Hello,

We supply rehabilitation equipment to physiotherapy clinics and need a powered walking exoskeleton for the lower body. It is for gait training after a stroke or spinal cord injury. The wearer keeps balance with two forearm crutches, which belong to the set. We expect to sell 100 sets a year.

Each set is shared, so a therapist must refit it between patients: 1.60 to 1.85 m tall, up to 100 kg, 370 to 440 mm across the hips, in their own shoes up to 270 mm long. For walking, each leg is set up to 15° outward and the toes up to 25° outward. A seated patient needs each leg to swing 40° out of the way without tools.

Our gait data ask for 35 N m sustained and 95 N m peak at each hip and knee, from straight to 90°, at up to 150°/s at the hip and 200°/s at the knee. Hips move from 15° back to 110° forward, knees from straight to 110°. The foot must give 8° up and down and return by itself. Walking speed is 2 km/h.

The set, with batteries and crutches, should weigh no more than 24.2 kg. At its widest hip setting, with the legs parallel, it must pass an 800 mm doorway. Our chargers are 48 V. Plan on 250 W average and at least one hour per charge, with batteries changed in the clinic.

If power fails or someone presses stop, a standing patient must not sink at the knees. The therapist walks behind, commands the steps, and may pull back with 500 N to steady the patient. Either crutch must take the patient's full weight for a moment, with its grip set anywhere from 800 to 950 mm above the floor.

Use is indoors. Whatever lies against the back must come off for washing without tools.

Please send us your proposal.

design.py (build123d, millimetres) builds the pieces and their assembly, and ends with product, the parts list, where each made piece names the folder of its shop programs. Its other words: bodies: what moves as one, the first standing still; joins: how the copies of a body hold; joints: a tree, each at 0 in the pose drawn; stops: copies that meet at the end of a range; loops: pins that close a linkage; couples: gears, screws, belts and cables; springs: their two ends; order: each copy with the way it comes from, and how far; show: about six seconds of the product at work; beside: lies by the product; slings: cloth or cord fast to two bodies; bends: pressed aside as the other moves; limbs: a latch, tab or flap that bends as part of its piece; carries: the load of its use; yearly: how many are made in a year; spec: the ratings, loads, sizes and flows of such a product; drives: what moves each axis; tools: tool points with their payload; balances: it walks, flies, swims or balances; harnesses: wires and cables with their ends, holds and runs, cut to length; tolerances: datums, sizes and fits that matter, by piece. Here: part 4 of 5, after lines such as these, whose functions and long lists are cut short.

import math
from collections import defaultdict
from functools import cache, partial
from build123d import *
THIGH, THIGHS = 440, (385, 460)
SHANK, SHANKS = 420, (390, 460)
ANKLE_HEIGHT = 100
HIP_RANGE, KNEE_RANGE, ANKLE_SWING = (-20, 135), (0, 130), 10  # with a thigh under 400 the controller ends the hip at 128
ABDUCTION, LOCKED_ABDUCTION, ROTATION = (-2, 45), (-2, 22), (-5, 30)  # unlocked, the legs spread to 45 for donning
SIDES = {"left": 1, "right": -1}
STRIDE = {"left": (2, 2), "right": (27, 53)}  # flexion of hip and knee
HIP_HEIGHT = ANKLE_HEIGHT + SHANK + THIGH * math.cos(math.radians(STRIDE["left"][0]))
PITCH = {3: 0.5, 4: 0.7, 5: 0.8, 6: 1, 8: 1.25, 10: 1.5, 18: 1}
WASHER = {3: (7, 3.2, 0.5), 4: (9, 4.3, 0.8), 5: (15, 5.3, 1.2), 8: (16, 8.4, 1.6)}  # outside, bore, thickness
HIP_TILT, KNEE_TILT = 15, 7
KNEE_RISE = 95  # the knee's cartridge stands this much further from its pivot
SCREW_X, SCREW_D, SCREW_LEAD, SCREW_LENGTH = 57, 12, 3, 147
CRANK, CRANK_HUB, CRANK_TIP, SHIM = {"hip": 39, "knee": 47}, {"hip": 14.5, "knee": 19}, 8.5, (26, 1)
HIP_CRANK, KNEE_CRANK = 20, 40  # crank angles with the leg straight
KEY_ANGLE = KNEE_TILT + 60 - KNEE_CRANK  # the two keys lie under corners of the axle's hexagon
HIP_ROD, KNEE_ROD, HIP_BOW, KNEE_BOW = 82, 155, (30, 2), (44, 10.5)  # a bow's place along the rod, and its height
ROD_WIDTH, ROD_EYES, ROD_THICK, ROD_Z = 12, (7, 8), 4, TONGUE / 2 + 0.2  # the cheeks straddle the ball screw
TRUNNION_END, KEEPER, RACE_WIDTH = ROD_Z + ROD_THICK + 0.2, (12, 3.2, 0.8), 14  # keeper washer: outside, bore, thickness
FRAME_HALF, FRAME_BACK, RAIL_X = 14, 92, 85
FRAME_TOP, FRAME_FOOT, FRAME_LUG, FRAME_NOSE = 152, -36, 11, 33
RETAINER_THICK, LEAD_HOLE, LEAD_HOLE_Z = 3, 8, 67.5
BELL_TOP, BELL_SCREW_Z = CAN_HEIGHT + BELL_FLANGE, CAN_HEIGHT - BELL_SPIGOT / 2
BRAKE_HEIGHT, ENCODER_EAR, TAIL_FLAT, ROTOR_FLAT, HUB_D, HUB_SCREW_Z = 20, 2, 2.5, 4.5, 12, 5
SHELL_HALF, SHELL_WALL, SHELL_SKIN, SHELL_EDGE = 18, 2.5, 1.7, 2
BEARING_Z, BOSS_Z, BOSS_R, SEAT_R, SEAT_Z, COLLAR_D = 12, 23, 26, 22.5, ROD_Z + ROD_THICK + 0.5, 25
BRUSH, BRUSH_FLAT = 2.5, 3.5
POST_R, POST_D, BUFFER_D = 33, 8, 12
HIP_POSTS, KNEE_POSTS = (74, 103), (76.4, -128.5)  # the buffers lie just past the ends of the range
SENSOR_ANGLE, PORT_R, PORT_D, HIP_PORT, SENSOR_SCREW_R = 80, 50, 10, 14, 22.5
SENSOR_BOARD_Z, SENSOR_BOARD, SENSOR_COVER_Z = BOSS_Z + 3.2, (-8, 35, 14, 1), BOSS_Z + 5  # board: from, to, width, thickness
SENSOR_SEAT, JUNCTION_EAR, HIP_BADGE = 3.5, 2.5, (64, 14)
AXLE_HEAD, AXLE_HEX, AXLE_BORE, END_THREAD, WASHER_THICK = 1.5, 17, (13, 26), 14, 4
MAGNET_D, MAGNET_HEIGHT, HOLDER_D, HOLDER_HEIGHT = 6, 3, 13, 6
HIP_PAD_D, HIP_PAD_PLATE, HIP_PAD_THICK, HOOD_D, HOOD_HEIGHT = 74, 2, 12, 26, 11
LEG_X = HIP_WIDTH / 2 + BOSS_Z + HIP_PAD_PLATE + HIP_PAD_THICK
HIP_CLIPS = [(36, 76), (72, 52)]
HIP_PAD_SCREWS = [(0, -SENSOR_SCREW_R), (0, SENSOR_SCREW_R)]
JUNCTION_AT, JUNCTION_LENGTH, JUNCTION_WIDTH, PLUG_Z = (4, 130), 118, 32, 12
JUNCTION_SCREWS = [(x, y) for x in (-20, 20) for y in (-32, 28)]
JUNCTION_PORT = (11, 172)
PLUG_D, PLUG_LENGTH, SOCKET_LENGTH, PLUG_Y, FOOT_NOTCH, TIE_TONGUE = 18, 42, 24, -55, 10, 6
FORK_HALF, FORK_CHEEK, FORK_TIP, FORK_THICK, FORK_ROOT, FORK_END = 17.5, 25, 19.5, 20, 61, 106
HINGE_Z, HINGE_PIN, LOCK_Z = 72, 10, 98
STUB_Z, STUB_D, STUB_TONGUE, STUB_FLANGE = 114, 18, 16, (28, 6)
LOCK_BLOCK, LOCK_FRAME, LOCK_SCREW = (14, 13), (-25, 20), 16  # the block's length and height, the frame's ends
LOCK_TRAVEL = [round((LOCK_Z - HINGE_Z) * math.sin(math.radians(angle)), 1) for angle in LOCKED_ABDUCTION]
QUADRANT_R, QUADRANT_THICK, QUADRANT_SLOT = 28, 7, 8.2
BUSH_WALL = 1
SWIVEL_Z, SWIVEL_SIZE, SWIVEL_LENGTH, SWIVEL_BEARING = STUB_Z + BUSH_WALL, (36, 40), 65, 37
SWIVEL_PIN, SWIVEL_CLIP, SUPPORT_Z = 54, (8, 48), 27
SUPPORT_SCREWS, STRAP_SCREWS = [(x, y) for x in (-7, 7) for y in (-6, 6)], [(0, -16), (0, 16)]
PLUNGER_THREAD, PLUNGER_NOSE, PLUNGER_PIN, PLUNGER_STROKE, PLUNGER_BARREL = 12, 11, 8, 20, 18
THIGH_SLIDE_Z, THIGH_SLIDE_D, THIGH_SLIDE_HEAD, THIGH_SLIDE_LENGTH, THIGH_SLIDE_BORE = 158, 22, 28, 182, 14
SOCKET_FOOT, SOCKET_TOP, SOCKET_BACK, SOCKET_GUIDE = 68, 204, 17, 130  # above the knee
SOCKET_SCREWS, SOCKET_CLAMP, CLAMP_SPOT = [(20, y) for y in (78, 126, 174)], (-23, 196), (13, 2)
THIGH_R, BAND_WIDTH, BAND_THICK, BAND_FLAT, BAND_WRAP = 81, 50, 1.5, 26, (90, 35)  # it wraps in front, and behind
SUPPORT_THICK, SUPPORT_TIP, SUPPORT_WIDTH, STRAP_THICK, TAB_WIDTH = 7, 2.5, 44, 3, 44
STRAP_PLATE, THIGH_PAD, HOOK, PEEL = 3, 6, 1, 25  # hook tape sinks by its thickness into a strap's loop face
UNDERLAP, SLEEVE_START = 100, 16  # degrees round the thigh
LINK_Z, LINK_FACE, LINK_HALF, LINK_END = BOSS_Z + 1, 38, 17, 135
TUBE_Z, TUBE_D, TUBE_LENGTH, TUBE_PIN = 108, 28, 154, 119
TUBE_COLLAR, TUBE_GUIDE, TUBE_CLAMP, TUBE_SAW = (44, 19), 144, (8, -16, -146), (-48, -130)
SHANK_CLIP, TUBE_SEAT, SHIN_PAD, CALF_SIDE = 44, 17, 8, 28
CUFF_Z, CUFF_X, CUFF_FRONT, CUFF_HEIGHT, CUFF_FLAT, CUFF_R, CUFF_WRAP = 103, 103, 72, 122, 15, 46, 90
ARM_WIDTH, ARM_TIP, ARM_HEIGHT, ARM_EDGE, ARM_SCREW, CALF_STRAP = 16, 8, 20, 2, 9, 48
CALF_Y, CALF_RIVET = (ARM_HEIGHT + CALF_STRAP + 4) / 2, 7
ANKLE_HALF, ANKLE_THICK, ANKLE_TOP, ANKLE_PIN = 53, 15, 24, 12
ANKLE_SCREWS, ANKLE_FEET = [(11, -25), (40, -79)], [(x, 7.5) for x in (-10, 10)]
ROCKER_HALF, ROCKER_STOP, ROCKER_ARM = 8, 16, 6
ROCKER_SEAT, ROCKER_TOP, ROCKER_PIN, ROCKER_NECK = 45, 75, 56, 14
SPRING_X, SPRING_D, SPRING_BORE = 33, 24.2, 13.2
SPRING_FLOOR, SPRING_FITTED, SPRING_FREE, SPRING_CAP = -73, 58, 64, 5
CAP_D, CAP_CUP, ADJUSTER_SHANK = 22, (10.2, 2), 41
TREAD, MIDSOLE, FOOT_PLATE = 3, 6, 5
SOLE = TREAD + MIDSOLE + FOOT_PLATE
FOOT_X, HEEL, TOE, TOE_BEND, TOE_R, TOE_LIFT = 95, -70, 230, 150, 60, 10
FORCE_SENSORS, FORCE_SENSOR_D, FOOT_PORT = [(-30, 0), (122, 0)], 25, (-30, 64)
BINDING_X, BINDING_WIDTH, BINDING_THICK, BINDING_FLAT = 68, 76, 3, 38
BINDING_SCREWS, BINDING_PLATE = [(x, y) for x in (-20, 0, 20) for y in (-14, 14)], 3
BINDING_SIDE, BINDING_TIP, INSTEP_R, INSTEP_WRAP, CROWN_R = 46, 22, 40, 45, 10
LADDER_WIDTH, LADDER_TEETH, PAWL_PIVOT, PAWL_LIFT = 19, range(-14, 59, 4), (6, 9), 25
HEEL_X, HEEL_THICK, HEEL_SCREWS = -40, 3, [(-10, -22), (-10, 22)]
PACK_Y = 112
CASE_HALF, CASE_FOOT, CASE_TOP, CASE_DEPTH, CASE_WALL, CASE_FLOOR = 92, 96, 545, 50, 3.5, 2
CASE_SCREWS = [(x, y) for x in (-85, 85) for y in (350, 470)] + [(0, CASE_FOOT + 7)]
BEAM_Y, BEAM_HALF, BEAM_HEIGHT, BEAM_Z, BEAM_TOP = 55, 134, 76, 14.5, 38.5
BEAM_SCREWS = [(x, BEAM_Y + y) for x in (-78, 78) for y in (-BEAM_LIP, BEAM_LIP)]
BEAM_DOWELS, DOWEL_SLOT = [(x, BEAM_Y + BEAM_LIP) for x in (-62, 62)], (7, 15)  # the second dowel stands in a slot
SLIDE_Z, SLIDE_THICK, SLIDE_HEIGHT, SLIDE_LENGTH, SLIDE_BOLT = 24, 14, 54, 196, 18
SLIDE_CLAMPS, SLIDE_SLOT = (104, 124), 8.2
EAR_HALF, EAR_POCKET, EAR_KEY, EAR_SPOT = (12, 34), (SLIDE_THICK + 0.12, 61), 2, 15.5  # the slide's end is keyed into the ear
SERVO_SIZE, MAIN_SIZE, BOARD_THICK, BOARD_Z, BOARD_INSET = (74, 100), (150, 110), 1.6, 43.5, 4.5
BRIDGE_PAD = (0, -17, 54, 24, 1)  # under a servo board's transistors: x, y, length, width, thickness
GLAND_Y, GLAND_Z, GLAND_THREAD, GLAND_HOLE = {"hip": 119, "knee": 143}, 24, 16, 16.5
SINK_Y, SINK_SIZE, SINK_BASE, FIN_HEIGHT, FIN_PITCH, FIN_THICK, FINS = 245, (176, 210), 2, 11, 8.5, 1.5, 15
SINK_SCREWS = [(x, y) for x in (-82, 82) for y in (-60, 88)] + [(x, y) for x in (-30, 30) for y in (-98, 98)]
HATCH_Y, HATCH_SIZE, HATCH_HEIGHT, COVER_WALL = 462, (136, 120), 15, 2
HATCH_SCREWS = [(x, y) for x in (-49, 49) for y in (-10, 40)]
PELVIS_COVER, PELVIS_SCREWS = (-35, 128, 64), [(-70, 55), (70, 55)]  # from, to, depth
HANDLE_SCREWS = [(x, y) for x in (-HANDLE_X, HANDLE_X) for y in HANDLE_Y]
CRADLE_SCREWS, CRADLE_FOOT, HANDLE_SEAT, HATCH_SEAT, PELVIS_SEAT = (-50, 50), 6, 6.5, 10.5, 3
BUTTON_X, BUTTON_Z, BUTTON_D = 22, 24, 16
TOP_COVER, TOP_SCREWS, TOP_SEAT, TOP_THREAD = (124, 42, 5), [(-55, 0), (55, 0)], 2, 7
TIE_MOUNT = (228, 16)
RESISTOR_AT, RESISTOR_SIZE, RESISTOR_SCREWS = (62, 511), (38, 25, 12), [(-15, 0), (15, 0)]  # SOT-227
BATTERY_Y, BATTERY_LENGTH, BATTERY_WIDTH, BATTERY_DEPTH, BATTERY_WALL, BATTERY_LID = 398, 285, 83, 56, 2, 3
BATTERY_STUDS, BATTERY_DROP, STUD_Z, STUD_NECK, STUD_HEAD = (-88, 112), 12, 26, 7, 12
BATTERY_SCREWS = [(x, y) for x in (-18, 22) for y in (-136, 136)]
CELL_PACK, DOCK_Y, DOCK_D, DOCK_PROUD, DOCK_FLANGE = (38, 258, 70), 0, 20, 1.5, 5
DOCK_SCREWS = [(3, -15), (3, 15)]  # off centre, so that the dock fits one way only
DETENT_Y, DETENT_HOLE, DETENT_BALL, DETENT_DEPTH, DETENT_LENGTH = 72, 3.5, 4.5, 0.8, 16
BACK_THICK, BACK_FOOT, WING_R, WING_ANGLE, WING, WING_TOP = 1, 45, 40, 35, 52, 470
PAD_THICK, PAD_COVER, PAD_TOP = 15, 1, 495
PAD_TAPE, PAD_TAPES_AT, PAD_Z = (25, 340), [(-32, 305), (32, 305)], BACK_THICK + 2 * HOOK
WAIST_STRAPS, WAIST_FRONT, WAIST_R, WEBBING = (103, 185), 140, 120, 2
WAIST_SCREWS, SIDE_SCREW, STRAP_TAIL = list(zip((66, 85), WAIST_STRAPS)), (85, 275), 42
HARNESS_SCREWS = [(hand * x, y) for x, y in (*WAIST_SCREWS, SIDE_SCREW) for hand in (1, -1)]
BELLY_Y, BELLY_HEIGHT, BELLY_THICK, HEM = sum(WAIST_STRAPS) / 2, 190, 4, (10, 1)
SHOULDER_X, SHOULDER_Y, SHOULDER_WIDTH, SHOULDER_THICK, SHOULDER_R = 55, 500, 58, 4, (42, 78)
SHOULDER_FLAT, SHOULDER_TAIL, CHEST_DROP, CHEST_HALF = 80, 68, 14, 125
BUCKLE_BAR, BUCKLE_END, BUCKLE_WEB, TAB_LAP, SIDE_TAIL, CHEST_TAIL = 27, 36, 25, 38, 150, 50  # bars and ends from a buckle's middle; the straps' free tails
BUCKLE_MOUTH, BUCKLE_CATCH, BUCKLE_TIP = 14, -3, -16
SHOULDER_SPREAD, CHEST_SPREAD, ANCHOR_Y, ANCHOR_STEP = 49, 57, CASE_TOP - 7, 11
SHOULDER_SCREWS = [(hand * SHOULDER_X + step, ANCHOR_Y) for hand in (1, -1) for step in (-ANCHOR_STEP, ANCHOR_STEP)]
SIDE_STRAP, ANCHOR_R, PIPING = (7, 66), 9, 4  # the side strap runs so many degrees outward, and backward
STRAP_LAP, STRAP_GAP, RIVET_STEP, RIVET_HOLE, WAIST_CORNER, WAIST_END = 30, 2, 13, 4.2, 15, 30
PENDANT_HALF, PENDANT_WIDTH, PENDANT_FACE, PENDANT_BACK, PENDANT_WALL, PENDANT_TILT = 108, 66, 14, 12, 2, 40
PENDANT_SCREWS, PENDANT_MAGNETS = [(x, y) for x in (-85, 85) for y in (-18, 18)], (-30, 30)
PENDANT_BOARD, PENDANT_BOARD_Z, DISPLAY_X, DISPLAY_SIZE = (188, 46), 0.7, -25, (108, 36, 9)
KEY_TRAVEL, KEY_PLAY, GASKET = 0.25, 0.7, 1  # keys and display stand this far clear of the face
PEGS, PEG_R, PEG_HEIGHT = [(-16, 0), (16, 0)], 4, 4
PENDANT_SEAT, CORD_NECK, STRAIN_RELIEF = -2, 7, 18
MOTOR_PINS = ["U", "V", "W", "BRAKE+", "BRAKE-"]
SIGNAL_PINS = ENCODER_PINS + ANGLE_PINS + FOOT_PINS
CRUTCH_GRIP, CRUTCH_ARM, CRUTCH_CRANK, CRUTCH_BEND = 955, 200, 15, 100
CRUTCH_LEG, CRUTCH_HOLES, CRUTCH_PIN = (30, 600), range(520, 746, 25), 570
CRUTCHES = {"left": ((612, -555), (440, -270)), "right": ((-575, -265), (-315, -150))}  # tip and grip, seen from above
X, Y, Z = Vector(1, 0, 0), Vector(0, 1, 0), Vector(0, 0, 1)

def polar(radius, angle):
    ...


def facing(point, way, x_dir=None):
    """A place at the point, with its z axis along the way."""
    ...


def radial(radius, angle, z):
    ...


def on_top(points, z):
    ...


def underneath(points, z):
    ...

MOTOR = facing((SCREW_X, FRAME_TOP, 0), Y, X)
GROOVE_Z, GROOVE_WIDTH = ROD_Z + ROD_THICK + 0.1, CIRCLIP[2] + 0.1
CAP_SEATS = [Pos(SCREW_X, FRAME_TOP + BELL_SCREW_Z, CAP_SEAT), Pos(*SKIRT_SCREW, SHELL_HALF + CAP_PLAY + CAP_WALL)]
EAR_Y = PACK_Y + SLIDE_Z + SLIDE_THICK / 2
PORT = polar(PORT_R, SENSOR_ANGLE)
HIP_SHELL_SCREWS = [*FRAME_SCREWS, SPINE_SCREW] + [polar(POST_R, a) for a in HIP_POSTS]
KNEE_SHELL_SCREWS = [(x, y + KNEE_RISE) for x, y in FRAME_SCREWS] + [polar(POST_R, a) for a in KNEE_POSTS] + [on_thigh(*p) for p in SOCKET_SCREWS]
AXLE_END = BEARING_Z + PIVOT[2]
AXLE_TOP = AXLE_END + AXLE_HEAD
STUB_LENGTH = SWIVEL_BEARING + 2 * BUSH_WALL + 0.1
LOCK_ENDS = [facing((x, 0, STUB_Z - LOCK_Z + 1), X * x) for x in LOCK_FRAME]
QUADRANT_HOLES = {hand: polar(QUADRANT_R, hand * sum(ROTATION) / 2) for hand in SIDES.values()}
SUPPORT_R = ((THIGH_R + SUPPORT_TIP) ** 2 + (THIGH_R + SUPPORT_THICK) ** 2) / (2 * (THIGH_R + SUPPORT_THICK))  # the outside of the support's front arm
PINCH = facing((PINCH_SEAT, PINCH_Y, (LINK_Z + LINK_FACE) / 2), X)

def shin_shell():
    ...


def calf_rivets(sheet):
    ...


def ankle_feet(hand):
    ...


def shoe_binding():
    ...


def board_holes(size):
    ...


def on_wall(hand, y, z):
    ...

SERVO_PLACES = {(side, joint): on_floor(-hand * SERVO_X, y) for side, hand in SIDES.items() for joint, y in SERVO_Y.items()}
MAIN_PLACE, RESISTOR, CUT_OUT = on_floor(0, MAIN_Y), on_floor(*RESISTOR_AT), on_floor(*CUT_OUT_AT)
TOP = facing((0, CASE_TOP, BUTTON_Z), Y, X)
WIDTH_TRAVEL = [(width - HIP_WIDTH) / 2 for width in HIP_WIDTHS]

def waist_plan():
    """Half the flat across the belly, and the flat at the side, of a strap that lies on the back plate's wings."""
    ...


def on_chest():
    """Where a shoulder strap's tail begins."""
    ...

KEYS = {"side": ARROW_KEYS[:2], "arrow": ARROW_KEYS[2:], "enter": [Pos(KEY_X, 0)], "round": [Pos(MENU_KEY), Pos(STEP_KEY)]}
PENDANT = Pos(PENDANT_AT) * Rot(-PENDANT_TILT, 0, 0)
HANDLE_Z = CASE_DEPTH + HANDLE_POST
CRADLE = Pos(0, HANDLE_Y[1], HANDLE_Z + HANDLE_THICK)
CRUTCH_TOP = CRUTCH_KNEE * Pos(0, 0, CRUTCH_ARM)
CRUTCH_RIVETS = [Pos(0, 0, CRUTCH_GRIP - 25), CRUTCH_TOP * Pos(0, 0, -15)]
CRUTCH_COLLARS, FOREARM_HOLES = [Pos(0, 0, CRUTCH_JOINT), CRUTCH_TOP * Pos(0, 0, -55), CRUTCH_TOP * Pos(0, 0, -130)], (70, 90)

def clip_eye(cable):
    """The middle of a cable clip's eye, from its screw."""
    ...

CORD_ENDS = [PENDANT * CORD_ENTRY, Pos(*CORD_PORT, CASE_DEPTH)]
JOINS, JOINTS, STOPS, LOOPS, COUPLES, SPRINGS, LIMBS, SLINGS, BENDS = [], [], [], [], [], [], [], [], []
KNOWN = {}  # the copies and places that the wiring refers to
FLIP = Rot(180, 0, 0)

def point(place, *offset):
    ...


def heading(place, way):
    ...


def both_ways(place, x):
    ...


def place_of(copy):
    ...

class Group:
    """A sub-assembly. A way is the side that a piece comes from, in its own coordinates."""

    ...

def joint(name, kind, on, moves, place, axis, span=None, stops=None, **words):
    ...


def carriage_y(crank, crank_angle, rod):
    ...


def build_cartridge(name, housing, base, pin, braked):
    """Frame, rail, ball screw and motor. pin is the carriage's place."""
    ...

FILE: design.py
def build_drive(side, kind, housing, output, pivot, flexion, socket=None):
    """A hip or knee drive in its housing. pivot is the housing's place."""
    name, knee, hand = f"{side} {kind}", kind == "knee", SIDES[side]
    rise, rod, straight, span, posts, screws = (KNEE_RISE, KNEE_ROD, KNEE_CRANK, KNEE_RANGE, KNEE_POSTS, KNEE_SHELL_SCREWS) if knee else (0, HIP_ROD, HIP_CRANK, HIP_RANGE, HIP_POSTS, HIP_SHELL_SCREWS)
    angle, base, sensor_side = straight - flexion, pivot * Pos(0, rise), Location() if hand > 0 else FLIP
    (tip_x, tip_y), pin_y = polar(CRANK[kind], angle), carriage_y(CRANK[kind], angle, rod)
    pin, link = pivot * Pos(SCREW_X, pin_y), pivot * Pos(tip_x, tip_y) * Rot(0, 0, math.degrees(math.atan2(pin_y - tip_y, SCREW_X - tip_x)))
    joint(name, "hinge", housing, output, pivot, -Z, [end - flexion for end in span])
    joint(f"{name} carriage", "slide", housing, f"{name} carriage", pin, Y, [round(carriage_y(CRANK[kind], straight - end, rod) - pin_y, 2) for end in reversed(span)])
    joint(f"{name} rod", "hinge", f"{name} carriage", f"{name} rod", pin, Z)
    joint(f"{name} rotor", "hinge", housing, f"{name} rotor", base * MOTOR, Z)
    LOOPS.append({"between": [f"{name} rod", output], "at": point(link), "axis": heading(pivot, Z)})

    hub = Group(f"{name} hub", output)
    crank_place = pivot * Rot(0, 0, angle + KEY_ANGLE if knee else HIP_TILT - flexion)
    shaft = crank_place * sensor_side
    axle = KNOWN[name, "axle"] = hub.put("Knee axle" if knee else "Hip axle", shaft)
    holder = hub.put("Magnet holder", shaft * Pos(0, 0, AXLE_TOP), join=("glue", axle))
    hub.put("Sensor magnet", shaft * Pos(0, 0, AXLE_TOP - MAGNET_HEIGHT), join=("glue", holder))
    rings = ("Pivot bearing outer ring", housing, None), ("Pivot bearing inner ring", output, ("press", axle))
    bearings = [hub.put_unit(*rings, shaft * Pos(0, 0, BEARING_Z), -Z, 70)[0]]
    if knee:
        hub.put("Shim ring", shaft * Pos(0, 0, BEARING_Z - SHIM[1]), -Z, 70)
        for keyed in both_ways(shaft, 0):
            hub.put("Parallel key", keyed, X, 20, join=("press", axle))
    crank = hub.put("Knee crank" if knee else "Hip link", crank_place, Z * -hand, 60, join=("press", axle))
    hub.put("Crank bush", link, join=("press", crank))
    if knee:
        hub.put("Shim ring", shaft * Pos(0, 0, -BEARING_Z), -Z)
    bearings.append(hub.put_unit(*rings, shaft * Pos(0, 0, -AXLE_END), -Z)[0])
    works = build_cartridge(name, housing, base, pin, knee)
    chain, closer, cheeks = Group(f"{name} rod", f"{name} rod"), Group(f"{name} upper cheek", f"{name} rod"), []
    for half, z in ((chain, -ROD_Z - ROD_THICK), (closer, ROD_Z)):
        cheeks.append(half.put(f"{kind.title()} rod", link * Pos(0, 0, z)))
        half.put("Rod bush", link * Pos(rod, 0, z), join=("press", cheeks[-1]))
    chain.put("Rod pin", link, join=("press", *cheeks))
    chain.put("Circlip", link * Pos(0, 0, -GROOVE_Z) * FLIP)
    works.fit(chain, pivot, -Z)
    works.fit(hub, pivot, Z, 80)
    works.fit(closer, pivot)
    works.put("Circlip", link * Pos(0, 0, GROOVE_Z), body=chain.body)
    for end in (pin * Pos(0, 0, TRUNNION_END), pin * Pos(0, 0, -TRUNNION_END) * FLIP):
        works.put("Keeper washer", end, body=f"{name} carriage")
        works.put("Button screw M3x6", end * Pos(0, 0, KEEPER[2]), body=f"{name} carriage")

    drive = Group(f"{name} drive", housing)
    lower = drive.put(f"{kind.title()} shell B", pivot, join=("press", bearings[hand > 0]))
    if not knee:
        drive.put("Hip brush", pivot * Pos(0, 0, -FRAME_HALF), join=("glue", lower))
    drive.fit(works, pivot, Z, 80)
    KNOWN[name, "wired"] = "@" + works.name
    spots = [pivot * Pos(polar(POST_R, a)) for a in posts]
    drive.put_all("Shell post", spots)
    buffers = drive.put_all("Stop buffer", spots)
    if knee:
        KNOWN[name, "socket"] = drive.put("Thigh socket", socket)
        STOPS.append({"joint": name, "at": span[0] - flexion, "between": [crank, buffers[0]]})
    drive.put_all("Countersunk screw M4x12", [pivot * p for p in underneath(screws, -SHELL_HALF)])
    lid = Group(f"{name} lid", housing)
    upper = lid.put(f"{kind.title()} shell A", pivot, join=("press", bearings[hand < 0]))
    if not knee:
        lid.put("Hip brush", pivot * Pos(0, 0, FRAME_HALF - BRUSH_FLAT), -Z, join=("glue", upper))
    drive.fit(lid, pivot, Z, 50)
    drive.put_all("Countersunk screw M4x12", [pivot * p for p in on_top(screws, SHELL_HALF)])
    sensor, cover_place = Group(f"{name} angle sensor", housing), pivot * Rot(0, 0, SENSOR_ANGLE) * sensor_side
    cover = sensor.put("Sensor cover", cover_place)
    KNOWN[name, "sensor"] = sensor.put("Angle sensor board", cover_place * Pos(0, 0, SENSOR_BOARD_Z) * FLIP, join=("glue", cover))
    drive.fit(sensor, cover_place)
    drive.put_all("Button screw M3x8", [cover_place * Pos(0, y, BOSS_Z + SENSOR_SEAT) for y in (-SENSOR_SCREW_R, SENSOR_SCREW_R)])
    for half, way in (("A", 1), ("B", -1)):
        drive.put(f"Motor cap {half}", base, Z * way)
        for (x, y, z), length in zip((seat.position for seat in CAP_SEATS), (10, 6)):
            drive.put(f"Button screw M3x{length}", base * facing((x, y, way * z), Z * way))
    KNOWN[name, "pivot"], KNOWN[name, "crank"], KNOWN[name, "shells"] = pivot, crank, (lower, upper)[::hand]  # the cable's side first
    return drive


def on_cable_side(name, x, y, z=0):
    """A place on the shell that the cable enters: the inner one at the hip, the outer one at the knee."""
    hand = SIDES[name.split()[0]]
    return KNOWN[name, "pivot"] * Pos(x, y) * Rot(0, 90 + 90 * hand, 0) * Pos(0, 0, SHELL_HALF + z)


def put_plunger(group, name, body, place):
    """A spring plunger locks its joint; with the knob parked, the joint swings by hand"""
    sleeve, pin = group.put_unit(("Plunger body", body, None), ("Plunger pin", name, None), place)
    joint(name, "slide", body, name, place, Z, (0, PLUNGER_STROKE), (pin, sleeve), holds_by=[sleeve, pin])
    return pin


def put_clip(group, piece, place, body=None, screw="Button screw M4x6"):
    clip = group.put(piece, place, body=body)
    group.put(screw, place * Pos(0, 0, 2), body=body)
    return clip


def put_washered(group, screw, d, seats):
    return group.put_all(f"Washer M{d}", seats), group.put_all(screw, [seat * Pos(0, 0, WASHER[d][2]) for seat in seats])


def put_tab(group, name, kind, place, strap):
    """A tab is sewn to one end of a strap. Its hook tape holds the other end, and peels open with it."""
    closure = Group(name, group.body)
    tab = closure.put(f"{kind} tab", place, join=("sew", strap))
    tape = closure.put(f"{kind} hook tape", place * Pos(STRAP_GAP, 0, WEBBING), join=("sew", tab))
    group.fit(closure, place, -Z, 40)
    LIMBS.append({"name": name, "of": tab, "box": [[0, -40, -10], [200, 40, 100]], "at": point(place), "axis": heading(place, Y), "range": [0, PEEL], "with": [tape]})


def raised(side):
    """Hip and knee lift the foot off the floor, as when the legs are set to length."""
    return {f"{side} {kind}": angle - drawn for kind, angle, drawn in zip(("hip", "knee"), (55, 90), STRIDE[side])}

def build_foot(side, ankle):
    """Sole, binding, ankle box and the shank's lower slide. ankle is on the pivot, its z axis up the shank."""
    hand, foot, lower, title = SIDES[side], f"{side} foot", f"{side} lower shank", side.title()
    box = ankle * facing((0, 0, 0), -X, -Y)
    strut = Group(f"{side} strut", lower)
    rocker = strut.put("Ankle rocker", box)
    KNOWN[side, "shank slide"] = strut.put("Shank slide", ankle * Pos(0, 0, ROCKER_SEAT), join=("glue", rocker))
    strut.put("Dowel 5x26", box * Pos(0, ROCKER_PIN, -13), join=("press", rocker))
    strut.put("Ankle pin", box * Pos(0, 0, -ANKLE_THICK), join=("press", rocker))
    tip = SPRING_FLOOR + SPRING_FITTED + SPRING_CAP - CAP_CUP[1]
    strut.put("Ankle adjuster", box * facing((SPRING_X, tip, 0), Y, X))
    strut.put("Set screw M10x20", box * facing((-SPRING_X, tip + 20, 0), Y))
    for x in (SPRING_X, -SPRING_X):
        strut.put("Spring cap", box * facing((x, SPRING_FLOOR + SPRING_FITTED, 0), Y), -Z)
    halves, shells = [Group(f"{side} ankle half {k}", foot) for k in "AB"], []
    for half, place in zip(halves, (box, box * Rot(0, 180, 0))):
        shells.append(half.put("Ankle half", place))
        half.put("Ankle bush", place * Pos(0, 0, ROCKER_HALF + BUSH_WALL + 0.1) * FLIP, join=("press", shells[-1]))
    unit = Group(f"{side} ankle", foot)
    unit.fit(halves[0], box)
    for x in (SPRING_X, -SPRING_X):
        seat = box * facing((x, SPRING_FLOOR, 0), Y)
        SPRINGS.append({"copy": strut.put("Ankle spring", seat, -Z, body=foot), "from": [foot, point(seat)], "to": [lower, point(seat, 0, 0, SPRING_FITTED)]})
    unit.fit(strut, box, -Z)
    unit.fit(halves[1], box, -Z)
    for shell_ in shells:
        unit.put_all("Countersunk screw M4x25", [place_of(shell_) * p for p in on_top(ANKLE_SCREWS, ANKLE_THICK)])
    x, y = ANKLE_SCREWS[0]
    KNOWN[side, "ankle clip"] = put_clip(unit, "Small cable clip", place_of(shells[hand < 0]) * Pos(-x, y, ANKLE_THICK))
    joint(f"{side} ankle", "hinge", lower, foot, ankle, -X, (-ANKLE_SWING, ANKLE_SWING), (rocker, shells[0]), after=raised(side))

    group, sole = Group(f"{side} foot", foot), ankle * Pos(-hand * FOOT_X, 0, -ANKLE_HEIGHT) * Rot(0, 0, -90)
    plate = KNOWN[side, "foot plate"] = group.put(f"{title} foot plate", sole * Pos(0, 0, TREAD + MIDSOLE))
    group.fit(unit, sole)
    group.put_all("Countersunk screw M5x16", [sole * p for p in underneath(ankle_feet(hand), TREAD + MIDSOLE)])
    heel = sole * Pos(HEEL_X, 0, SOLE) * Rot(0, 0, 180)
    group.put("Heel cup", heel)
    group.put_all("Button screw M4x8", [heel * p for p in on_top(HEEL_SCREWS, HEEL_THICK)])
    arch = sole * Pos(BINDING_X, 0, SOLE)
    binding = group.put("Shoe binding", arch * Rot(0, 0, 90))
    group.put("Binding plate", arch * Pos(0, 0, BINDING_THICK), Vector(4, 0, 1), 80)
    group.put_all("Countersunk screw M4x10", [arch * p for p in on_top(BINDING_SCREWS, BINDING_THICK + BINDING_PLATE)], Z, 115)
    crown = arch * Pos(0, 0, shoe_binding().place(shoe_binding().x1, 0).position.Z + CROWN_R - polar(CROWN_R, 90 - INSTEP_WRAP)[0] + WEBBING) * Rot(0, 0, 90 * hand)
    strap, release = group.put("Instep strap", crown * FLIP * Pos(STRAP_GAP, 0), -Z, join=("sew", binding)), f"{side} instep release"
    group.put("Ladder strap", crown, join=("sew", binding))
    buckle, pawl = group.put_unit(("Ratchet buckle", foot, ("sew", strap)), ("Ratchet pawl", release, None), crown, X, 75)
    joint(release, "hinge", foot, release, crown * Pos(PAWL_PIVOT[0], 0, PAWL_PIVOT[1]), -Y, (0, PAWL_LIFT), holds_by=[buckle, pawl])
    foam = group.put(f"{title} midsole", sole * Pos(0, 0, TREAD), -Z, join=("glue", plate))
    KNOWN[side, "force sensors"] = group.put_all("Foot force sensor", [sole * p for p in on_top(FORCE_SENSORS, TREAD)], -Z, join=("glue", plate))
    group.put(f"{title} tread", sole, -Z, join=("glue", foam))
    KNOWN[side, "sole"] = sole
    return group


def build_shank(side, knee):
    hand, body = SIDES[side], f"{side} shank"
    group, outside = Group(body, body), knee * facing((0, 0, 0), X * hand, Y * hand)
    link = KNOWN[side, "shank link"] = group.put("Shank link", outside, join=("clamp", KNOWN[f"{side} knee", "axle"]))
    top = knee * Pos(0, 0, -TUBE_Z)
    sleeve = KNOWN[side, "shank tube"] = group.put("Shank tube", top, -Z, join=("glue", link))
    group.put("Dowel 5x35", outside * Pos(0, -TUBE_PIN, -17.5), join=("press", link))
    KNOWN[side, "shank clip"] = put_clip(group, "Small cable clip", outside * Pos(0, -SHANK_CLIP, LINK_FACE) * Rot(0, 0, 90 - 90 * hand), screw="Button screw M4x10")
    cuff, front = Group(f"{side} cuff", body), knee * facing((-hand * CUFF_X, -CUFF_FRONT, -CUFF_Z), Y, X * hand)
    arm_place = knee * Pos(0, 0, -CUFF_Z) * Rot(0, 90 - 90 * hand, 0)
    cuff.put("Cuff arm", arm_place)
    shin = cuff.put("Shin shell", front, Z, 110)
    cuff.put_all("Button screw M4x10", [front * Pos(x, 0, BAND_THICK) for x in (-ARM_SCREW, ARM_SCREW)])
    for name, way in (("upper", -hand), ("lower", hand)):
        band = front * Pos(0, way * CALF_Y, -STRAP_THICK)
        calf = band * Pos(0, 0, 2 * (CUFF_R + BAND_THICK + STRAP_THICK) + CALF_SIDE) * Rot(0, 180, 0)
        put_tab(cuff, f"{side} {name} calf tab", "Calf", band * Pos(0, 0, -WEBBING), cuff.put("Calf strap", calf, Y * way, 70))
    cuff.put_all("Rivet 4x4.5", [front * shin_shell().place(x, y, BAND_THICK) for x, y in calf_rivets(shin_shell())])
    cuff.put("Shin pad", front * Pos(0, 0, BAND_THICK), Y, 140, join=("glue", shin))
    group.fit(cuff, knee, -Y, 130)
    group.put_all("Cap screw M6x30", [arm_place * facing((LINK_HALF + ARM_WIDTH, y, 0), X) for y in (-ARM_SCREW, ARM_SCREW)])
    group.fit(build_foot(side, knee * Pos(0, 0, -SHANK)), knee, -Z, 130)
    guide = group.put("Guide screw", top * radial(TUBE_SEAT, 90, -TUBE_GUIDE))
    seat, clamp_y, clamp_z = TUBE_CLAMP
    group.put("Cap screw M6x25", top * facing((hand * seat, clamp_y, clamp_z), X * hand))
    group.put("Nut M6", top * facing((-hand * seat, clamp_y, clamp_z), X * -hand, Z))
    inner = KNOWN[side, "shank slide"]
    joint(f"{side} shank length", "slide", body, f"{side} lower shank", top * Pos(0, 0, -TUBE_GUIDE), -Z, [n - SHANK for n in SHANKS], (guide, inner),
          after=raised(side), holds_by=[sleeve, inner])
    return group


def build_swivel(side, thigh):
    """The top of the thigh: stub, swivel housing, slide and thigh support."""
    hand, body, stub_body, lock = SIDES[side], f"{side} upper thigh", f"{side} swivel stub", f"{side} rotation lock"
    outward = thigh * Rot(0, 0, 90 - 90 * hand)
    group, top, base = Group(f"{side} swivel", body), outward * Pos(0, 0, -SWIVEL_Z), outward * Pos(0, 0, -STUB_Z)
    housing = group.put("Swivel housing", top)
    group.put("Swivel bush", top, join=("press", housing))
    group.put("Swivel bush", top * Pos(0, 0, -SWIVEL_BEARING) * FLIP, Z, 60, join=("press", housing))
    stub = KNOWN[side, "stub"] = group.put("Swivel stub", base, Z, 60, stub_body)
    end = base * Pos(0, 0, -STUB_LENGTH) * FLIP
    group.put("End washer", end, body=stub_body)
    group.put("Countersunk screw M6x16", end * Pos(0, 0, WASHER_THICK), Z, 60, stub_body)
    KNOWN[side, "thigh slide"] = group.put("Thigh slide", thigh * Pos(0, 0, -THIGH_SLIDE_Z), -Z, join=("glue", housing))
    group.put("Dowel 5x35", top * facing((0, -17.5, -SWIVEL_PIN), Y), join=("press", housing))

    seat = base * Pos(*QUADRANT_HOLES[hand], -QUADRANT_THICK) * FLIP
    washer, clamp = group.put("Washer M8", seat, body=lock), group.put("Cap screw M8x16", seat * Pos(0, 0, WASHER[8][2]), body=lock)
    joint(lock, "screw", stub_body, lock, seat, Z, (0, 7 * 360), pitch=PITCH[8], comes_out=True)
    joint(f"{side} thigh rotation", "hinge", stub_body, body, top, Z * hand, ROTATION, (housing, clamp), after={lock: 360}, holds_by=[washer, housing])

    setting, middle, screws = f"{side} abduction setting", base * Pos(0, 0, LOCK_ENDS[0].position.Z), {}
    slider = KNOWN[side, "lock block"] = group.put("Lock block", middle * Rot(90, 0, 0), body=setting)
    for name, way, travel, turns in zip((f"{side} outer setting screw", f"{side} inner setting screw"), (1, -1), LOCK_TRAVEL, (11, 15)):
        place, screws[name] = middle * facing(X * way * (LOCK_BLOCK[0] / 2 + LOCK_SCREW), X * way), round(360 * abs(travel) / PITCH[8])
        screw = group.put("Set screw M8x16", place, body=name)
        joint(name, "screw", stub_body, name, place, Z, (0, turns * 360), pitch=PITCH[8], comes_out=True)
    joint(setting, "slide", stub_body, setting, middle, -X, LOCK_TRAVEL, (slider, stub), after={f"{side} abduction lock": PLUNGER_STROKE, **screws}, holds_by=[screw, slider])

    inside = thigh * facing((-hand * SWIVEL_SIZE[0] / 2, 0, -SWIVEL_Z - SUPPORT_Z), X * -hand, -Y)
    support = group.put("Thigh support", inside)
    group.put("Support sleeve", inside * Pos(BAND_FLAT / 2, 0, SUPPORT_R) * Rot(0, -SLEEVE_START, 0) * Pos(-5, 0, -SUPPORT_R - STRAP_THICK), X, join=("glue", support))
    group.put_all("Countersunk screw M5x16", [inside * p for p in on_top(SUPPORT_SCREWS, SUPPORT_THICK)])
    strap, lining = group.put("Thigh strap", inside * Pos(0, 0, SUPPORT_THICK), Z, 110), inside * Pos(0, 0, SUPPORT_THICK + STRAP_THICK)
    plate = group.put("Strap plate", lining)
    group.put_all("Countersunk screw M4x12", [lining * p for p in on_top(STRAP_SCREWS, STRAP_PLATE)])
    group.put("Thigh pad", lining * Pos(0, 0, STRAP_PLATE), join=("glue", plate))
    put_tab(group, f"{side} thigh tab", "Thigh", inside * Pos(0, 0, SUPPORT_THICK + 2 * THIGH_R + WEBBING) * FLIP, strap)
    KNOWN[side, "thigh clip"] = put_clip(group, "Cable clip", thigh * facing((hand * SWIVEL_SIZE[0] / 2, -SWIVEL_CLIP[0], -SWIVEL_Z - SWIVEL_CLIP[1]), X * hand, -Y))
    return group


def build_leg(side):
    hand, (hip_angle, knee_angle) = SIDES[side], STRIDE[side]
    hip = Pos(hand * LEG_X, 0, HIP_HEIGHT)
    thigh = hip * Rot(-hip_angle, 0, 0)
    knee = thigh * Pos(0, 0, -THIGH)
    socket, shank = knee * facing((0, 0, 0), -X, -Y), knee * Rot(knee_angle, 0, 0)
    hip_name, knee_name, carrier, link, lower = f"{side} hip", f"{side} knee", f"{side} hip housing", f"{side} hip link", f"{side} thigh"
    KNOWN[side, "thigh"], KNOWN[side, "shank"] = thigh, shank

    leg = build_drive(side, "hip", carrier, link, hip * Rot(-HIP_TILT, 0, 0) * facing((0, 0, 0), X, Y), hip_angle)
    KNOWN[hip_name, "clips"] = [put_clip(leg, piece, on_cable_side(hip_name, *spot) * Rot(0, 0, 90)) for piece, spot in zip(("Cable clip", "Hip cable clip"), HIP_CLIPS)]
    pad = on_cable_side(hip_name, 0, 0, BOSS_Z - SHELL_HALF) * Rot(0, 0, 90 + hand * (90 - SENSOR_ANGLE))
    plate = KNOWN[hip_name, "grommet"] = leg.put("Hip pad plate", pad)
    leg.put_all("Button screw M3x6", [pad * p for p in on_top(HIP_PAD_SCREWS, HIP_PAD_PLATE)])
    leg.put("Hip cushion", pad * Pos(0, 0, HIP_PAD_PLATE), join=("glue", plate))

    leg.fit(build_swivel(side, thigh), thigh, -Z)
    fork, stub = KNOWN[hip_name, "crank"], KNOWN[side, "stub"]
    leg.put("Hinge pin", thigh * facing((0, FORK_CHEEK, -HINGE_Z), -Y), body=link, join=("press", fork))
    lock = put_plunger(leg, f"{side} abduction lock", link, thigh * facing((0, -FORK_TIP, -LOCK_Z), -Y))
    joint(f"{side} abduction", "hinge", link, f"{side} swivel stub", thigh * Pos(0, 0, -HINGE_Z), Y * -hand, ABDUCTION, (stub, fork),
          after={f"{side} abduction lock": PLUNGER_STROKE}, holds_by=[lock, KNOWN[side, "lock block"]])

    drive = build_drive(side, "knee", lower, f"{side} shank", socket * Rot(0, 0, -KNEE_TILT), knee_angle, socket)
    outer, inner = KNOWN[knee_name, "shells"]
    drive.put("Blanking plug", on_cable_side(knee_name, *PORT), join=("snap", outer))
    drive.put("Blanking plug", on_cable_side(knee_name, *JUNCTION_PORT, -2 * SHELL_HALF) * FLIP, join=("snap", inner))
    KNOWN[knee_name, "grommet"] = drive.put("Grommet", on_cable_side(knee_name, *JUNCTION_PORT), join=("snap", outer))
    junction, box = Group(f"{side} junction", lower), on_cable_side(knee_name, *JUNCTION_AT)
    cover = KNOWN[side, "junction"] = junction.put("Junction cover", box)
    plug = box * facing((0, PLUG_Y, PLUG_Z), Y, X)
    KNOWN[side, "plugs"] = junction.put_unit(("Leg plug", lower, ("snap", cover)), ("Leg socket", lower, ("snap", cover)), plug, Y)
    drive.fit(junction, box)
    drive.put_all("Button screw M3x6", [box * p for p in on_top(JUNCTION_SCREWS, JUNCTION_EAR)])
    drive.fit(build_shank(side, shank), shank, path=[[hand * 17, 0, 0], [130 * v for v in heading(shank, -Z)]])
    end = shank * facing((hand * LINK_FACE, 0, 0), X * hand)
    drive.put("End washer", end, body=f"{side} shank")
    drive.put("Countersunk screw M6x16", end * Pos(0, 0, WASHER_THICK), body=f"{side} shank")
    drive.put("Cap screw M6x25", place_of(KNOWN[side, "shank link"]) * PINCH, body=f"{side} shank")

    leg.fit(drive, thigh, -Z, 200)
    guide = leg.put("Guide screw", socket * facing((-SOCKET_BACK, SOCKET_GUIDE, 0), -X), body=lower)
    seats = underneath([SOCKET_CLAMP], -FRAME_HALF) + on_top([SOCKET_CLAMP], FRAME_HALF - CLAMP_SPOT[1])
    for piece, seat in zip(("Cap screw M6x35", "Nut M6"), seats[::hand]):
        leg.put(piece, socket * seat, body=lower)
    inner = KNOWN[side, "thigh slide"]
    joint(f"{side} thigh length", "slide", f"{side} upper thigh", lower, socket * Pos(0, SOCKET_GUIDE), -Y, [n - THIGH for n in THIGHS], (guide, inner),
          after=raised(side), holds_by=[KNOWN[knee_name, "socket"], inner])

    ear, floor = hip * Pos(0, EAR_Y, BEAM_Y), SHELL_HALF - EAR_KEY
    KNOWN[side, "width slide"] = leg.put("Width slide", ear * facing((-hand * floor, -SLIDE_THICK / 2, 0), Y, X * hand), -X)
    leg.put_all("Button screw M8x45", [ear * facing((hand * floor, 0, z), X * hand) for z in (-SLIDE_BOLT, SLIDE_BOLT)], Z, 60)
    return leg


PACK = facing((0, PACK_Y, HIP_HEIGHT), Y, -X)
FRONT = PACK * Rot(0, 180, 0)


def build_pendant(case):
    face, place = Group("pendant face", "torso"), PACK * PENDANT
    front = face.put("Pendant front", place)
    face.put("Display gasket", place * Pos(DISPLAY_X, 0, PENDANT_FACE - PENDANT_WALL - GASKET), -Z, join=("glue", front))
    names = ["Side key"] * 2 + ["Arrow key"] * 2 + ["Enter key", "Menu key", "Step key"]
    card = Group("pendant card", "torso")
    board = card.put("Pendant board", place * Pos(0, 0, PENDANT_BOARD_Z + BOARD_THICK) * FLIP)
    card.put("Display", place * Pos(DISPLAY_X, 0, PENDANT_BOARD_Z + BOARD_THICK), join=("solder", board))
    for number, (name, key) in enumerate(zip(names, sum(KEYS.values(), [])), 1):
        body, seat = f"key {number}", place * Pos(key.position) * Pos(0, 0, PENDANT_BOARD_Z + BOARD_THICK)
        switch, plunger = card.put_unit(("Key switch", "torso", ("solder", board)), ("Switch plunger", body, None), seat)
        card.put(name, place * key * Pos(0, 0, PENDANT_FACE - PENDANT_WALL - KEY_PLAY), body=body, join=("glue", plunger))
        joint(body, "slide", "torso", body, seat, -Z, (0, KEY_TRAVEL), (plunger, switch))
    face.fit(card, place, -Z)
    group = Group("pendant", "torso")
    back = group.put("Pendant back", place)
    magnets = group.put_all("Magnet", [place * Pos(x, 0, -PENDANT_BACK) for x in PENDANT_MAGNETS], -Z, join=("glue", back))
    boots = [group.copy("Strain relief", PACK * end, join=("snap", wall)) for end, wall in zip(CORD_ENDS, (back, case))]
    group.step([group.copy("Coiled cord", PACK), *boots], place, -X, 15)
    group.fit(face, place)
    group.put_all("Tapping screw 2.9x13", [place * p for p in underneath(PENDANT_SCREWS, PENDANT_SEAT)])
    return group, magnets


def build_battery(side):
    hand = SIDES[side]
    group, place = Group(f"{side} battery", "torso"), PACK * on_wall(hand, BATTERY_Y, STUD_Z)
    case = group.put("Battery case", place)
    group.put("Cell pack", place, -Z, 90, join=("glue", case))
    group.put("Battery lid", place, -Z, join=("snap", KNOWN[side, "detent"]))  # it lifts off its studs for charging
    group.put_all("Flat tapping screw 3x12", [place * p for p in underneath(BATTERY_SCREWS, 0)])
    return group


def put_buckle(top, name, place, held, freed, way):
    """A side-release buckle between two straps, each given with the piece that it is sewn to. The second goes with the plug, where its length is set."""
    group, ends = Group(name, "torso"), both_ways(place * Pos(0, 0, -SHOULDER_THICK / 2 - WEBBING), BUCKLE_END)
    fast = group.put(held[0], ends[1], join=("sew", held[1]))
    socket, plug = group.copy("Buckle socket", place, join=("sew", fast)), group.copy("Buckle plug", place, name)
    arms = [group.copy("Buckle arm", side, name) for side in (place, place * FLIP)]
    group.step([socket, plug, *arms], place, along=fast)
    SLINGS.append([group.put(freed[0], ends[0], body=name, join=("sew", freed[1]), in_place="threaded"), "torso", name])
    top.fit(group, place, way)
    BENDS.extend([arm, socket] for arm in arms)
    joint(name, "slide", "torso", name, place, X, (0, BUCKLE_MOUTH - BUCKLE_TIP - 2), comes_out=True, holds_by=[socket, arms[0]])


def build_harness(top):
    """The back plate closes the case; straps and pads follow. Every strap that holds the trunk ends on a screw in the case."""
    back, belly = top.put("Back plate", FRONT, Z, 60), FRONT * Pos(0, 0, PACK_Y + WAIST_FRONT + WEBBING)
    top.put_all("Button screw M4x8", [FRONT * p for p in on_top(CASE_SCREWS, BACK_THICK)])
    belt = Group("belt", "torso")
    wrap = belt.put("Abdominal pad", belly * Pos(0, BELLY_Y, -WEBBING) * FLIP)
    for way in (1, -1):
        belt.put("Edge binding", belly * Pos(0, BELLY_Y + way * (BELLY_HEIGHT - HEM[0]) / 2, HEM[1] - WEBBING) * FLIP, Y * -way, join=("sew", wrap))
    for name, y in zip(("lower", "upper"), WAIST_STRAPS):  # one strap of each pair is sewn to the pad; the other hooks onto its loop face
        sewn, free = both_ways(belly * Pos(0, y) * FLIP, WAIST_END)
        straps = [belt.put("Waist strap", sewn, Y, 220, join=("sew", wrap)), belt.put("Waist strap", free, Y, 220)]
        tape = belt.put("Waist hook tape", free * Pos(STRAP_GAP, 0, WEBBING), Y, 220, join=("sew", straps[1]))
        rings = [belt.put("D-ring", place_of(strap) * Pos(6, 0) * Rot(0, 180, 0), join=("sew", strap)) for strap in straps]
        root = free * Pos(waist_plan()[0] - WAIST_END + WAIST_R + WEBBING, 0, WAIST_R + WEBBING + 1)
        LIMBS.append({"name": f"{name} waist strap", "of": straps[1], "box": [[-1, -40, -1], [200, 40, WAIST_R + WEBBING + 1]], "at": point(root), "axis": heading(free, -Y),
                      "range": [0, PEEL], "with": [tape, rings[1]]})
    top.fit(belt, FRONT, Y, 600)
    anchors = [top.put("Anchor strap", place) for place in both_ways(FRONT * Pos(0, SIDE_SCREW[1], BACK_THICK), CASE_HALF - STRAP_TAIL)]
    put_washered(top, "Button screw M5x16", 5, [FRONT * p for p in on_top(HARNESS_SCREWS, BACK_THICK + WEBBING)])
    shoulders = [top.put(f"{side.title()} shoulder strap", FRONT * Pos(hand * SHOULDER_X, SHOULDER_Y, BACK_THICK) * Rot(0, 0, 90)) for side, hand in SIDES.items()]
    put_washered(top, "Button screw M4x12", 4, [FRONT * p for p in on_top(SHOULDER_SCREWS, BACK_THICK + SHOULDER_THICK)])
    for shoulder, hand in zip(shoulders, SIDES.values()):  # the liners are held by hook tape
        top.put("Shoulder liner", FRONT * Pos(hand * SHOULDER_X, SHOULDER_Y, BACK_THICK + SHOULDER_THICK) * Rot(0, 0, 90), join=("glue", shoulder))
    tapes = [top.put_unit(("Pad hook tape", "torso", ("glue", back)), ("Pad loop tape", "torso", None), FRONT * Pos(x, y, BACK_THICK))[1] for x, y in PAD_TAPES_AT]
    pad = top.put("Back pad", FRONT * Pos(0, 0, PAD_Z), join=("glue", *tapes))  # it peels off for washing, and to open the case
    face = FRONT * Pos(0, 0, PAD_Z + PAD_THICK + PAD_COVER)
    cover = top.put("Back pad cover", face * Pos(0, 0, -PAD_COVER), join=("glue", pad))
    top.put_all("Lumbar pad", [face * Pos(hand * 54, 170) for hand in (1, -1)], join=("glue", cover))  # set to height on hook tape
    top.put("Seat flap", face * Pos(0, BACK_FOOT + 20), join=("sew", cover))
    chest = on_chest()
    put_buckle(top, "chest buckle", FRONT * Pos(0, chest.Y - CHEST_DROP, chest.Z + WEBBING + SHOULDER_THICK / 2), ("Chest strap", shoulders[1]), ("Chest strap", shoulders[0]), Z)
    for shoulder, anchor, (side, hand) in zip(shoulders, anchors, SIDES.items()):
        top.put("Strap piping", FRONT * Pos(hand * (SHOULDER_X + SHOULDER_SPREAD), chest.Y, chest.Z + PIPING / 2), join=("sew", shoulder))
        end = FRONT * Pos(hand * (SHOULDER_X + CHEST_SPREAD), chest.Y - SHOULDER_TAIL, chest.Z - SHOULDER_THICK / 2) * Rot(0, 0, hand * SIDE_STRAP[0] - 90)
        put_buckle(top, f"{side} shoulder buckle", end * Pos(STRAP_GAP + BUCKLE_END, 0), ("Buckle tab", shoulder), ("Side strap", anchor), Y * hand)


def build_crutch(side):
    (tip_x, tip_y), (grip_x, grip_y) = CRUTCHES[side]
    lean = Vector(grip_x - tip_x, grip_y - tip_y)
    up = (lean + Z * math.sqrt(CRUTCH_GRIP**2 - lean.length**2)).normalized()
    place = facing((tip_x, tip_y, 16 * lean.length / CRUTCH_GRIP + 6 * (1 - up.Z)), up, up * up.Y - Y)
    group = Group(f"{side} crutch", "torso")
    upper = group.put("Crutch upper tube", place)
    group.put("Crutch grip", place * Pos(0, 0, CRUTCH_GRIP), -Z, 600, join=("glue", upper))
    for spot, way in zip(CRUTCH_COLLARS[::-1], (Z, Z, -Z)):
        group.put("Crutch collar", place * spot, way, 150, join=("glue", upper))
    group.put("Crutch cuff", place * CRUTCH_TOP, join=("glue", upper))
    for spot in CRUTCH_RIVETS:
        group.put("Dowel 5x35", place * spot * facing((0, -17.5, 0), Y), join=("press", upper))
    lower = group.put("Crutch lower tube", place, -Z, 200)
    group.put("Snap button", place * facing((0, -14.5, CRUTCH_PIN), Y), join=("snap", lower, upper))
    group.put_unit(("Crutch tip", "torso", None), ("Tip socket", "torso", ("press", lower)), place, -Z, 80)
    KNOWN[side, "crutch"] = [copy for step in group.steps for copy in step["put"]]
    return group


def build_robot():
    top = Group("robot", "torso")
    case = top.put("Torso case", PACK)
    top.put_all("Dowel 5x26", [PACK * Pos(x, y, CASE_DEPTH - 26) for x, y in BEAM_DOWELS], join=("press", case))
    top.put("Pelvis beam", PACK, -Z)
    top.put_all("Button screw M6x25", [PACK * p for p in on_top(BEAM_SCREWS, CASE_DEPTH)])
    sink = PACK * Pos(0, SINK_Y, CASE_DEPTH)
    top.put("Heat sink", sink)
    top.put_all("Button screw M4x8", [sink * p for p in on_top(SINK_SCREWS, SINK_BASE)])
    hatch = PACK * Pos(0, HATCH_Y, CASE_DEPTH)
    top.put("Rear cover", hatch)
    top.put_all("Button screw M4x16", [hatch * p for p in on_top(HATCH_SCREWS, HATCH_SEAT)])
    top.put_all("Handle post", [PACK * p for p in on_top(HANDLE_SCREWS, CASE_DEPTH)])
    top.put_all("Button screw M6x16", [PACK * p for p in underneath(HANDLE_SCREWS, BOARD_Z)], Z, 70)
    top.put("Handle", PACK * Pos(0, 0, HANDLE_Z))
    top.put_all("Cap screw M6x25", [PACK * p for p in on_top(HANDLE_SCREWS, HANDLE_Z + HANDLE_SEAT)])
    cradle = top.put("Pendant cradle", PACK * CRADLE)
    top.put_all("Button screw M4x12", [PACK * CRADLE * Pos(x, 0, CRADLE_FOOT) for x in CRADLE_SCREWS])
    holders = top.put_all("Magnet", [PACK * PENDANT * Pos(x, 0, -PENDANT_BACK - MAGNET_HEIGHT) for x in PENDANT_MAGNETS], join=("glue", cradle))
    for side, hand in SIDES.items():
        KNOWN[side, "dock"] = top.put("Battery dock", PACK * on_wall(hand, BATTERY_Y + DOCK_Y, STUD_Z), -Z, 20)
        top.put_all("Countersunk screw M3x8", [place_of(KNOWN[side, "dock"]) * p for p in on_top(DOCK_SCREWS, -0.1)])
        KNOWN[side, "detent"] = top.put("Ball plunger", PACK * on_wall(hand, BATTERY_Y + DETENT_Y, STUD_Z), -Z, 20)
        top.put_all("Battery stud", [PACK * on_wall(hand, BATTERY_Y + y, STUD_Z) for y in BATTERY_STUDS])
    top.put("Braking resistor", PACK * RESISTOR, Z, 60)
    top.put_all("Button screw M4x8", [PACK * RESISTOR * p for p in on_top(RESISTOR_SCREWS, 2)], Z, 60)
    top.put("Thermal switch", PACK * CUT_OUT, Z, 60)
    top.put("Button screw M3x6", PACK * CUT_OUT * Pos(0, 0, 1.3), Z, 60)
    top.put("Main board", PACK * MAIN_PLACE, Z, 60)
    top.put_all("Button screw M3x6", [PACK * MAIN_PLACE * p for p in on_top(board_holes(MAIN_SIZE), BOARD_THICK)], Z, 60)
    for (side, kind), place in SERVO_PLACES.items():
        top.put("Thermal pad", PACK * place * Pos(*BRIDGE_PAD[:2], -BRIDGE_PAD[4]), Z, 60, join=("glue", case))
        KNOWN[f"{side} {kind}", "board"] = top.put("Servo board", PACK * place, Z, 60)
        clipped, *seats = sorted((PACK * place * p for p in on_top(board_holes(SERVO_SIZE), BOARD_THICK)), key=lambda seat: abs(seat.position.X) + seat.position.Z)
        top.put_all("Button screw M3x6", seats, Z, 60)
        KNOWN[f"{side} {kind}", "loom clip"] = put_clip(top, "Loom clip" if kind == "knee" else "Small cable clip", clipped * Rot(0, 0, 90 - 90 * SIDES[side]), screw="Button screw M3x8")
    top.put("Top cover", PACK * TOP)
    top.put_all("Button screw M4x8", [PACK * TOP * p for p in on_top(TOP_SCREWS, TOP_SEAT)])
    top.put("Stop button", PACK * TOP * Pos(BUTTON_X, 0))
    top.put("Power switch", PACK * TOP * Pos(-BUTTON_X, 0))
    for side, hand in SIDES.items():
        for kind, y in GLAND_Y.items():
            KNOWN[f"{side} {kind}", "gland"] = top.put("Hip socket" if kind == "hip" else "Cable gland", PACK * on_wall(hand, y, GLAND_Z))
            top.put("Gland nut", PACK * on_wall(hand, y, GLAND_Z) * Pos(0, 0, -CASE_WALL) * FLIP)
        mount = PACK * on_wall(hand, *TIE_MOUNT) * Pos(0, 0, -CASE_WALL) * FLIP
        KNOWN[side, "tie mount"] = KNOWN["pack wired"] = top.put("Tie mount", mount, join=("glue", case))
    for side, hand in SIDES.items():
        top.fit(build_leg(side), PACK, X * -hand, 160)
        seats = [PACK * Pos(-hand * x, BEAM_Y, SLIDE_Z + SLIDE_THICK) for x in SLIDE_CLAMPS]
        washers, clamps = put_washered(top, "Cap screw M8x25", 8, seats)
        socket = KNOWN[f"{side} hip", "gland"]
        KNOWN[side, "hip plug"] = top.put("Hip plug", place_of(socket), Z, 20, join=("snap", socket))
        bar, KNOWN["legs on"] = KNOWN[side, "width slide"], clamps[0]
        joint(f"{side} hip width", "slide", "torso", f"{side} hip housing", seats[0], X * -hand, WIDTH_TRAVEL, holds_by=[washers[0], bar])
        STOPS.extend({"joint": f"{side} hip width", "at": end, "between": [bar, screw]} for end, screw in zip(WIDTH_TRAVEL, reversed(clamps)))
    top.put("Pelvis cover", PACK, Z, 60)
    top.put_all("Button screw M4x10", [PACK * p for p in on_top(PELVIS_SCREWS, CASE_DEPTH + PELVIS_SEAT)])
    pendant, magnets = build_pendant(case)
    top.fit(pendant, PACK, path=[[PEG_HEIGHT * v for v in heading(PACK * PENDANT, Z)], [0, 60, 0]])
    JOINS.extend([a, b, "magnet"] for a, b in zip(magnets, holders))  # the therapist lifts the pendant off
    build_harness(top)
    for side, hand in SIDES.items():
        top.fit(build_battery(side), PACK, path=[[0, 0, BATTERY_DROP], [hand * 100, 0, 0]])
        top.fit(build_crutch(side), PACK, X * -hand, 200)
    return top.steps


ORDER = build_robot()

# ==== Wiring
# Rails
#   Battery  two 48 V packs, 30 A peak -> dock -> AWG16 -> main board J1, J2; a 10 A fuse and a diode each;
#            the controller reads each pack's voltage, and its thermistor (J11, J12)
#   VM       48 V, 5 A mean, 10 A rated: switched on the main board, off when the stop button (J7.1-2), the thermal switch (J13) or the power switch (J8) opens;
#            a 7 A fuse and two AWG20 pairs to each servo board (J3 to J6 -> J1), with CAN;
#            above 56 V a chopper (J10) loads it with the braking resistor on the case, 380 W in bursts. A chopper that sticks on
#            blows its 3 A time-lag fuse, and the thermal switch beside the resistor cuts VM at 55 C without the controller
#   RUN      5 V, 2 mA, through the stop button's second contact (J7.3-4) to every servo board and controller. Without it the gate
#            and brake drivers have no supply: the bridges open and the brakes hold, even while the motors feed VM
#   12, 5, 3.3 V   made from VM on each servo board, 0.25 A: gate drivers; encoder; logic, angle sensor and foot sensors
#   5, 3.3 V made on the main board behind the power switch, 0.3 A: controller, inertial sensor, and the pendant (J9, coiled cord)
# Each drive, on its servo board, through the hip lead and the hip cable, or the leg cable and the knee loom
#   motor    J2.1-3, bridge of six 100 V MOSFETs, 4 A rated, 11 A peak
#   brake    J2.4-5 (knees), low-side switch, 0.17 A; it holds the knee when VM or RUN is off
#   encoder J3.1-5 (absolute, so the motor holds before the brake opens), joint angle J3.6-8,
#   heel and toe load J3.9-12 (knees, on through the foot cable and the sole lead)
HARNESSES = []
PHASES = [(net, f"AWG20 silicone {colour}", 4) for net, colour in zip(MOTOR_PINS, ("brown", "black", "grey"))]
BRAKE_LEADS = [(net, f"AWG22 silicone {colour}", 0.17) for net, colour in zip(MOTOR_PINS[3:], ("red", "blue"))]
CORE_COLOURS = ["red", "black", "white", "green", "yellow", "orange", "blue", "violet", "pink", "brown", "pink", "grey"]
ENCODER_CORES, ANGLE_CORES, FOOT_CORES = range(0, 5), range(5, 8), range(8, 12)


def lead(copy, by, place, out, row=Z, **words):
    return {"on": copy, "by": by, "at": point(place), "out": heading(place, out), "row": heading(place, row), **words}


def hold(place, along, **words):
    return {"at": point(place), "along": heading(place, along), **words}


def in_clip(clip, cable):
    return hold(place_of(clip) * clip_eye(cable), Y, by=clip)


def socket_of(board, reference, **words):
    return {"board": board, "ref": reference, **words}


def fine_wires(cores, start, end, first=1):
    return [[SIGNAL_PINS[k], f"{start}.{first + k}", f"{end}.{pin}", f"AWG28 PTFE {CORE_COLOURS[k]}", 0.05] for pin, k in enumerate(cores, 1)]


def screened(cores, end, first=1, start=("signals", 1)):
    return {"kind": f"{len(cores)}x0.08 screened robot cable", "d": 1.5 + 0.3 * len(cores), "from": start[0], "to": end,
            "cores": [[SIGNAL_PINS[k], str(start[1] + k), str(pin), CORE_COLOURS[k], 0.05] for pin, k in enumerate(cores, first)]}


def harness(name, after, ends, holds, runs, wires, cables=()):
    HARNESSES.append({"name": name, "after": after, "ends": ends, "holds": holds, "runs": runs, "wires": wires, "cables": list(cables)})


def in_pack(side, x, y, z):
    """x runs outward on that side."""
    return PACK * Pos(-SIDES[side] * x, y, z)


def in_drive(name, x, y, z):
    """z runs toward the angle sensor."""
    return KNOWN[name, "pivot"] * Pos(x, y, SIDES[name.split()[0]] * z)


def drive_loom(name, rise):
    """Ends, holds and runs from the grommet, up the channel beside the ball screw, to the motor."""
    spot, wall = partial(in_drive, name), KNOWN[name, "shells"][1]
    top = FRAME_TOP + rise
    crown = top + BELL_TOP + (BRAKE_HEIGHT if rise else 0) + 5
    ends = {"motor": lead(KNOWN[name, "motor"][0], "lead", spot(SCREW_X - 20, top + LEAD_HOLE_Z, 0), -X, pitch=2),
            "encoder": lead(KNOWN[name, "encoder"], "JST SH 5", spot(SCREW_X - 11, crown, 0), -X, fitted_in_place=True),
            "angle": socket_of(KNOWN[name, "sensor"], "J1", fitted_in_place=True)}
    holds = {"channel": hold(spot(29.6, top - 50, 10.8), Y, by="tape", on=wall), "neck": hold(spot(29.6, top - 16, 10.8), Y, by="tape", on=wall),
             "inlet": hold(place_of(KNOWN[name, "grommet"]) * Pos(0, 0, -2), -Z, by=KNOWN[name, "grommet"])}
    runs = [["channel", 34.2, "neck"], {"via": ["neck", 95, point(spot(27, top + 25, 2)), point(spot(26, top + 58, 0)), "motor"], "cover": "sleeve"},
            ["neck", 135 if rise else 115, point(spot(29.5, top + 40, 10)), point(spot(29.5, crown - 14, 6)), "encoder"]]
    return ends, holds, runs


def pack_loom(name):
    """Ends and holds from a servo board to its gland. The housings go on once the cable is through."""
    board, gland = KNOWN[name, "board"], KNOWN[name, "gland"]
    ends = {end: socket_of(board, reference, fitted_in_place=True, keyed="label") for end, reference in (("power", "J2"), ("signals", "J3"))}
    return ends, {"gland": hold(place_of(gland) * Pos(0, 0, 18), Z, by=gland)}
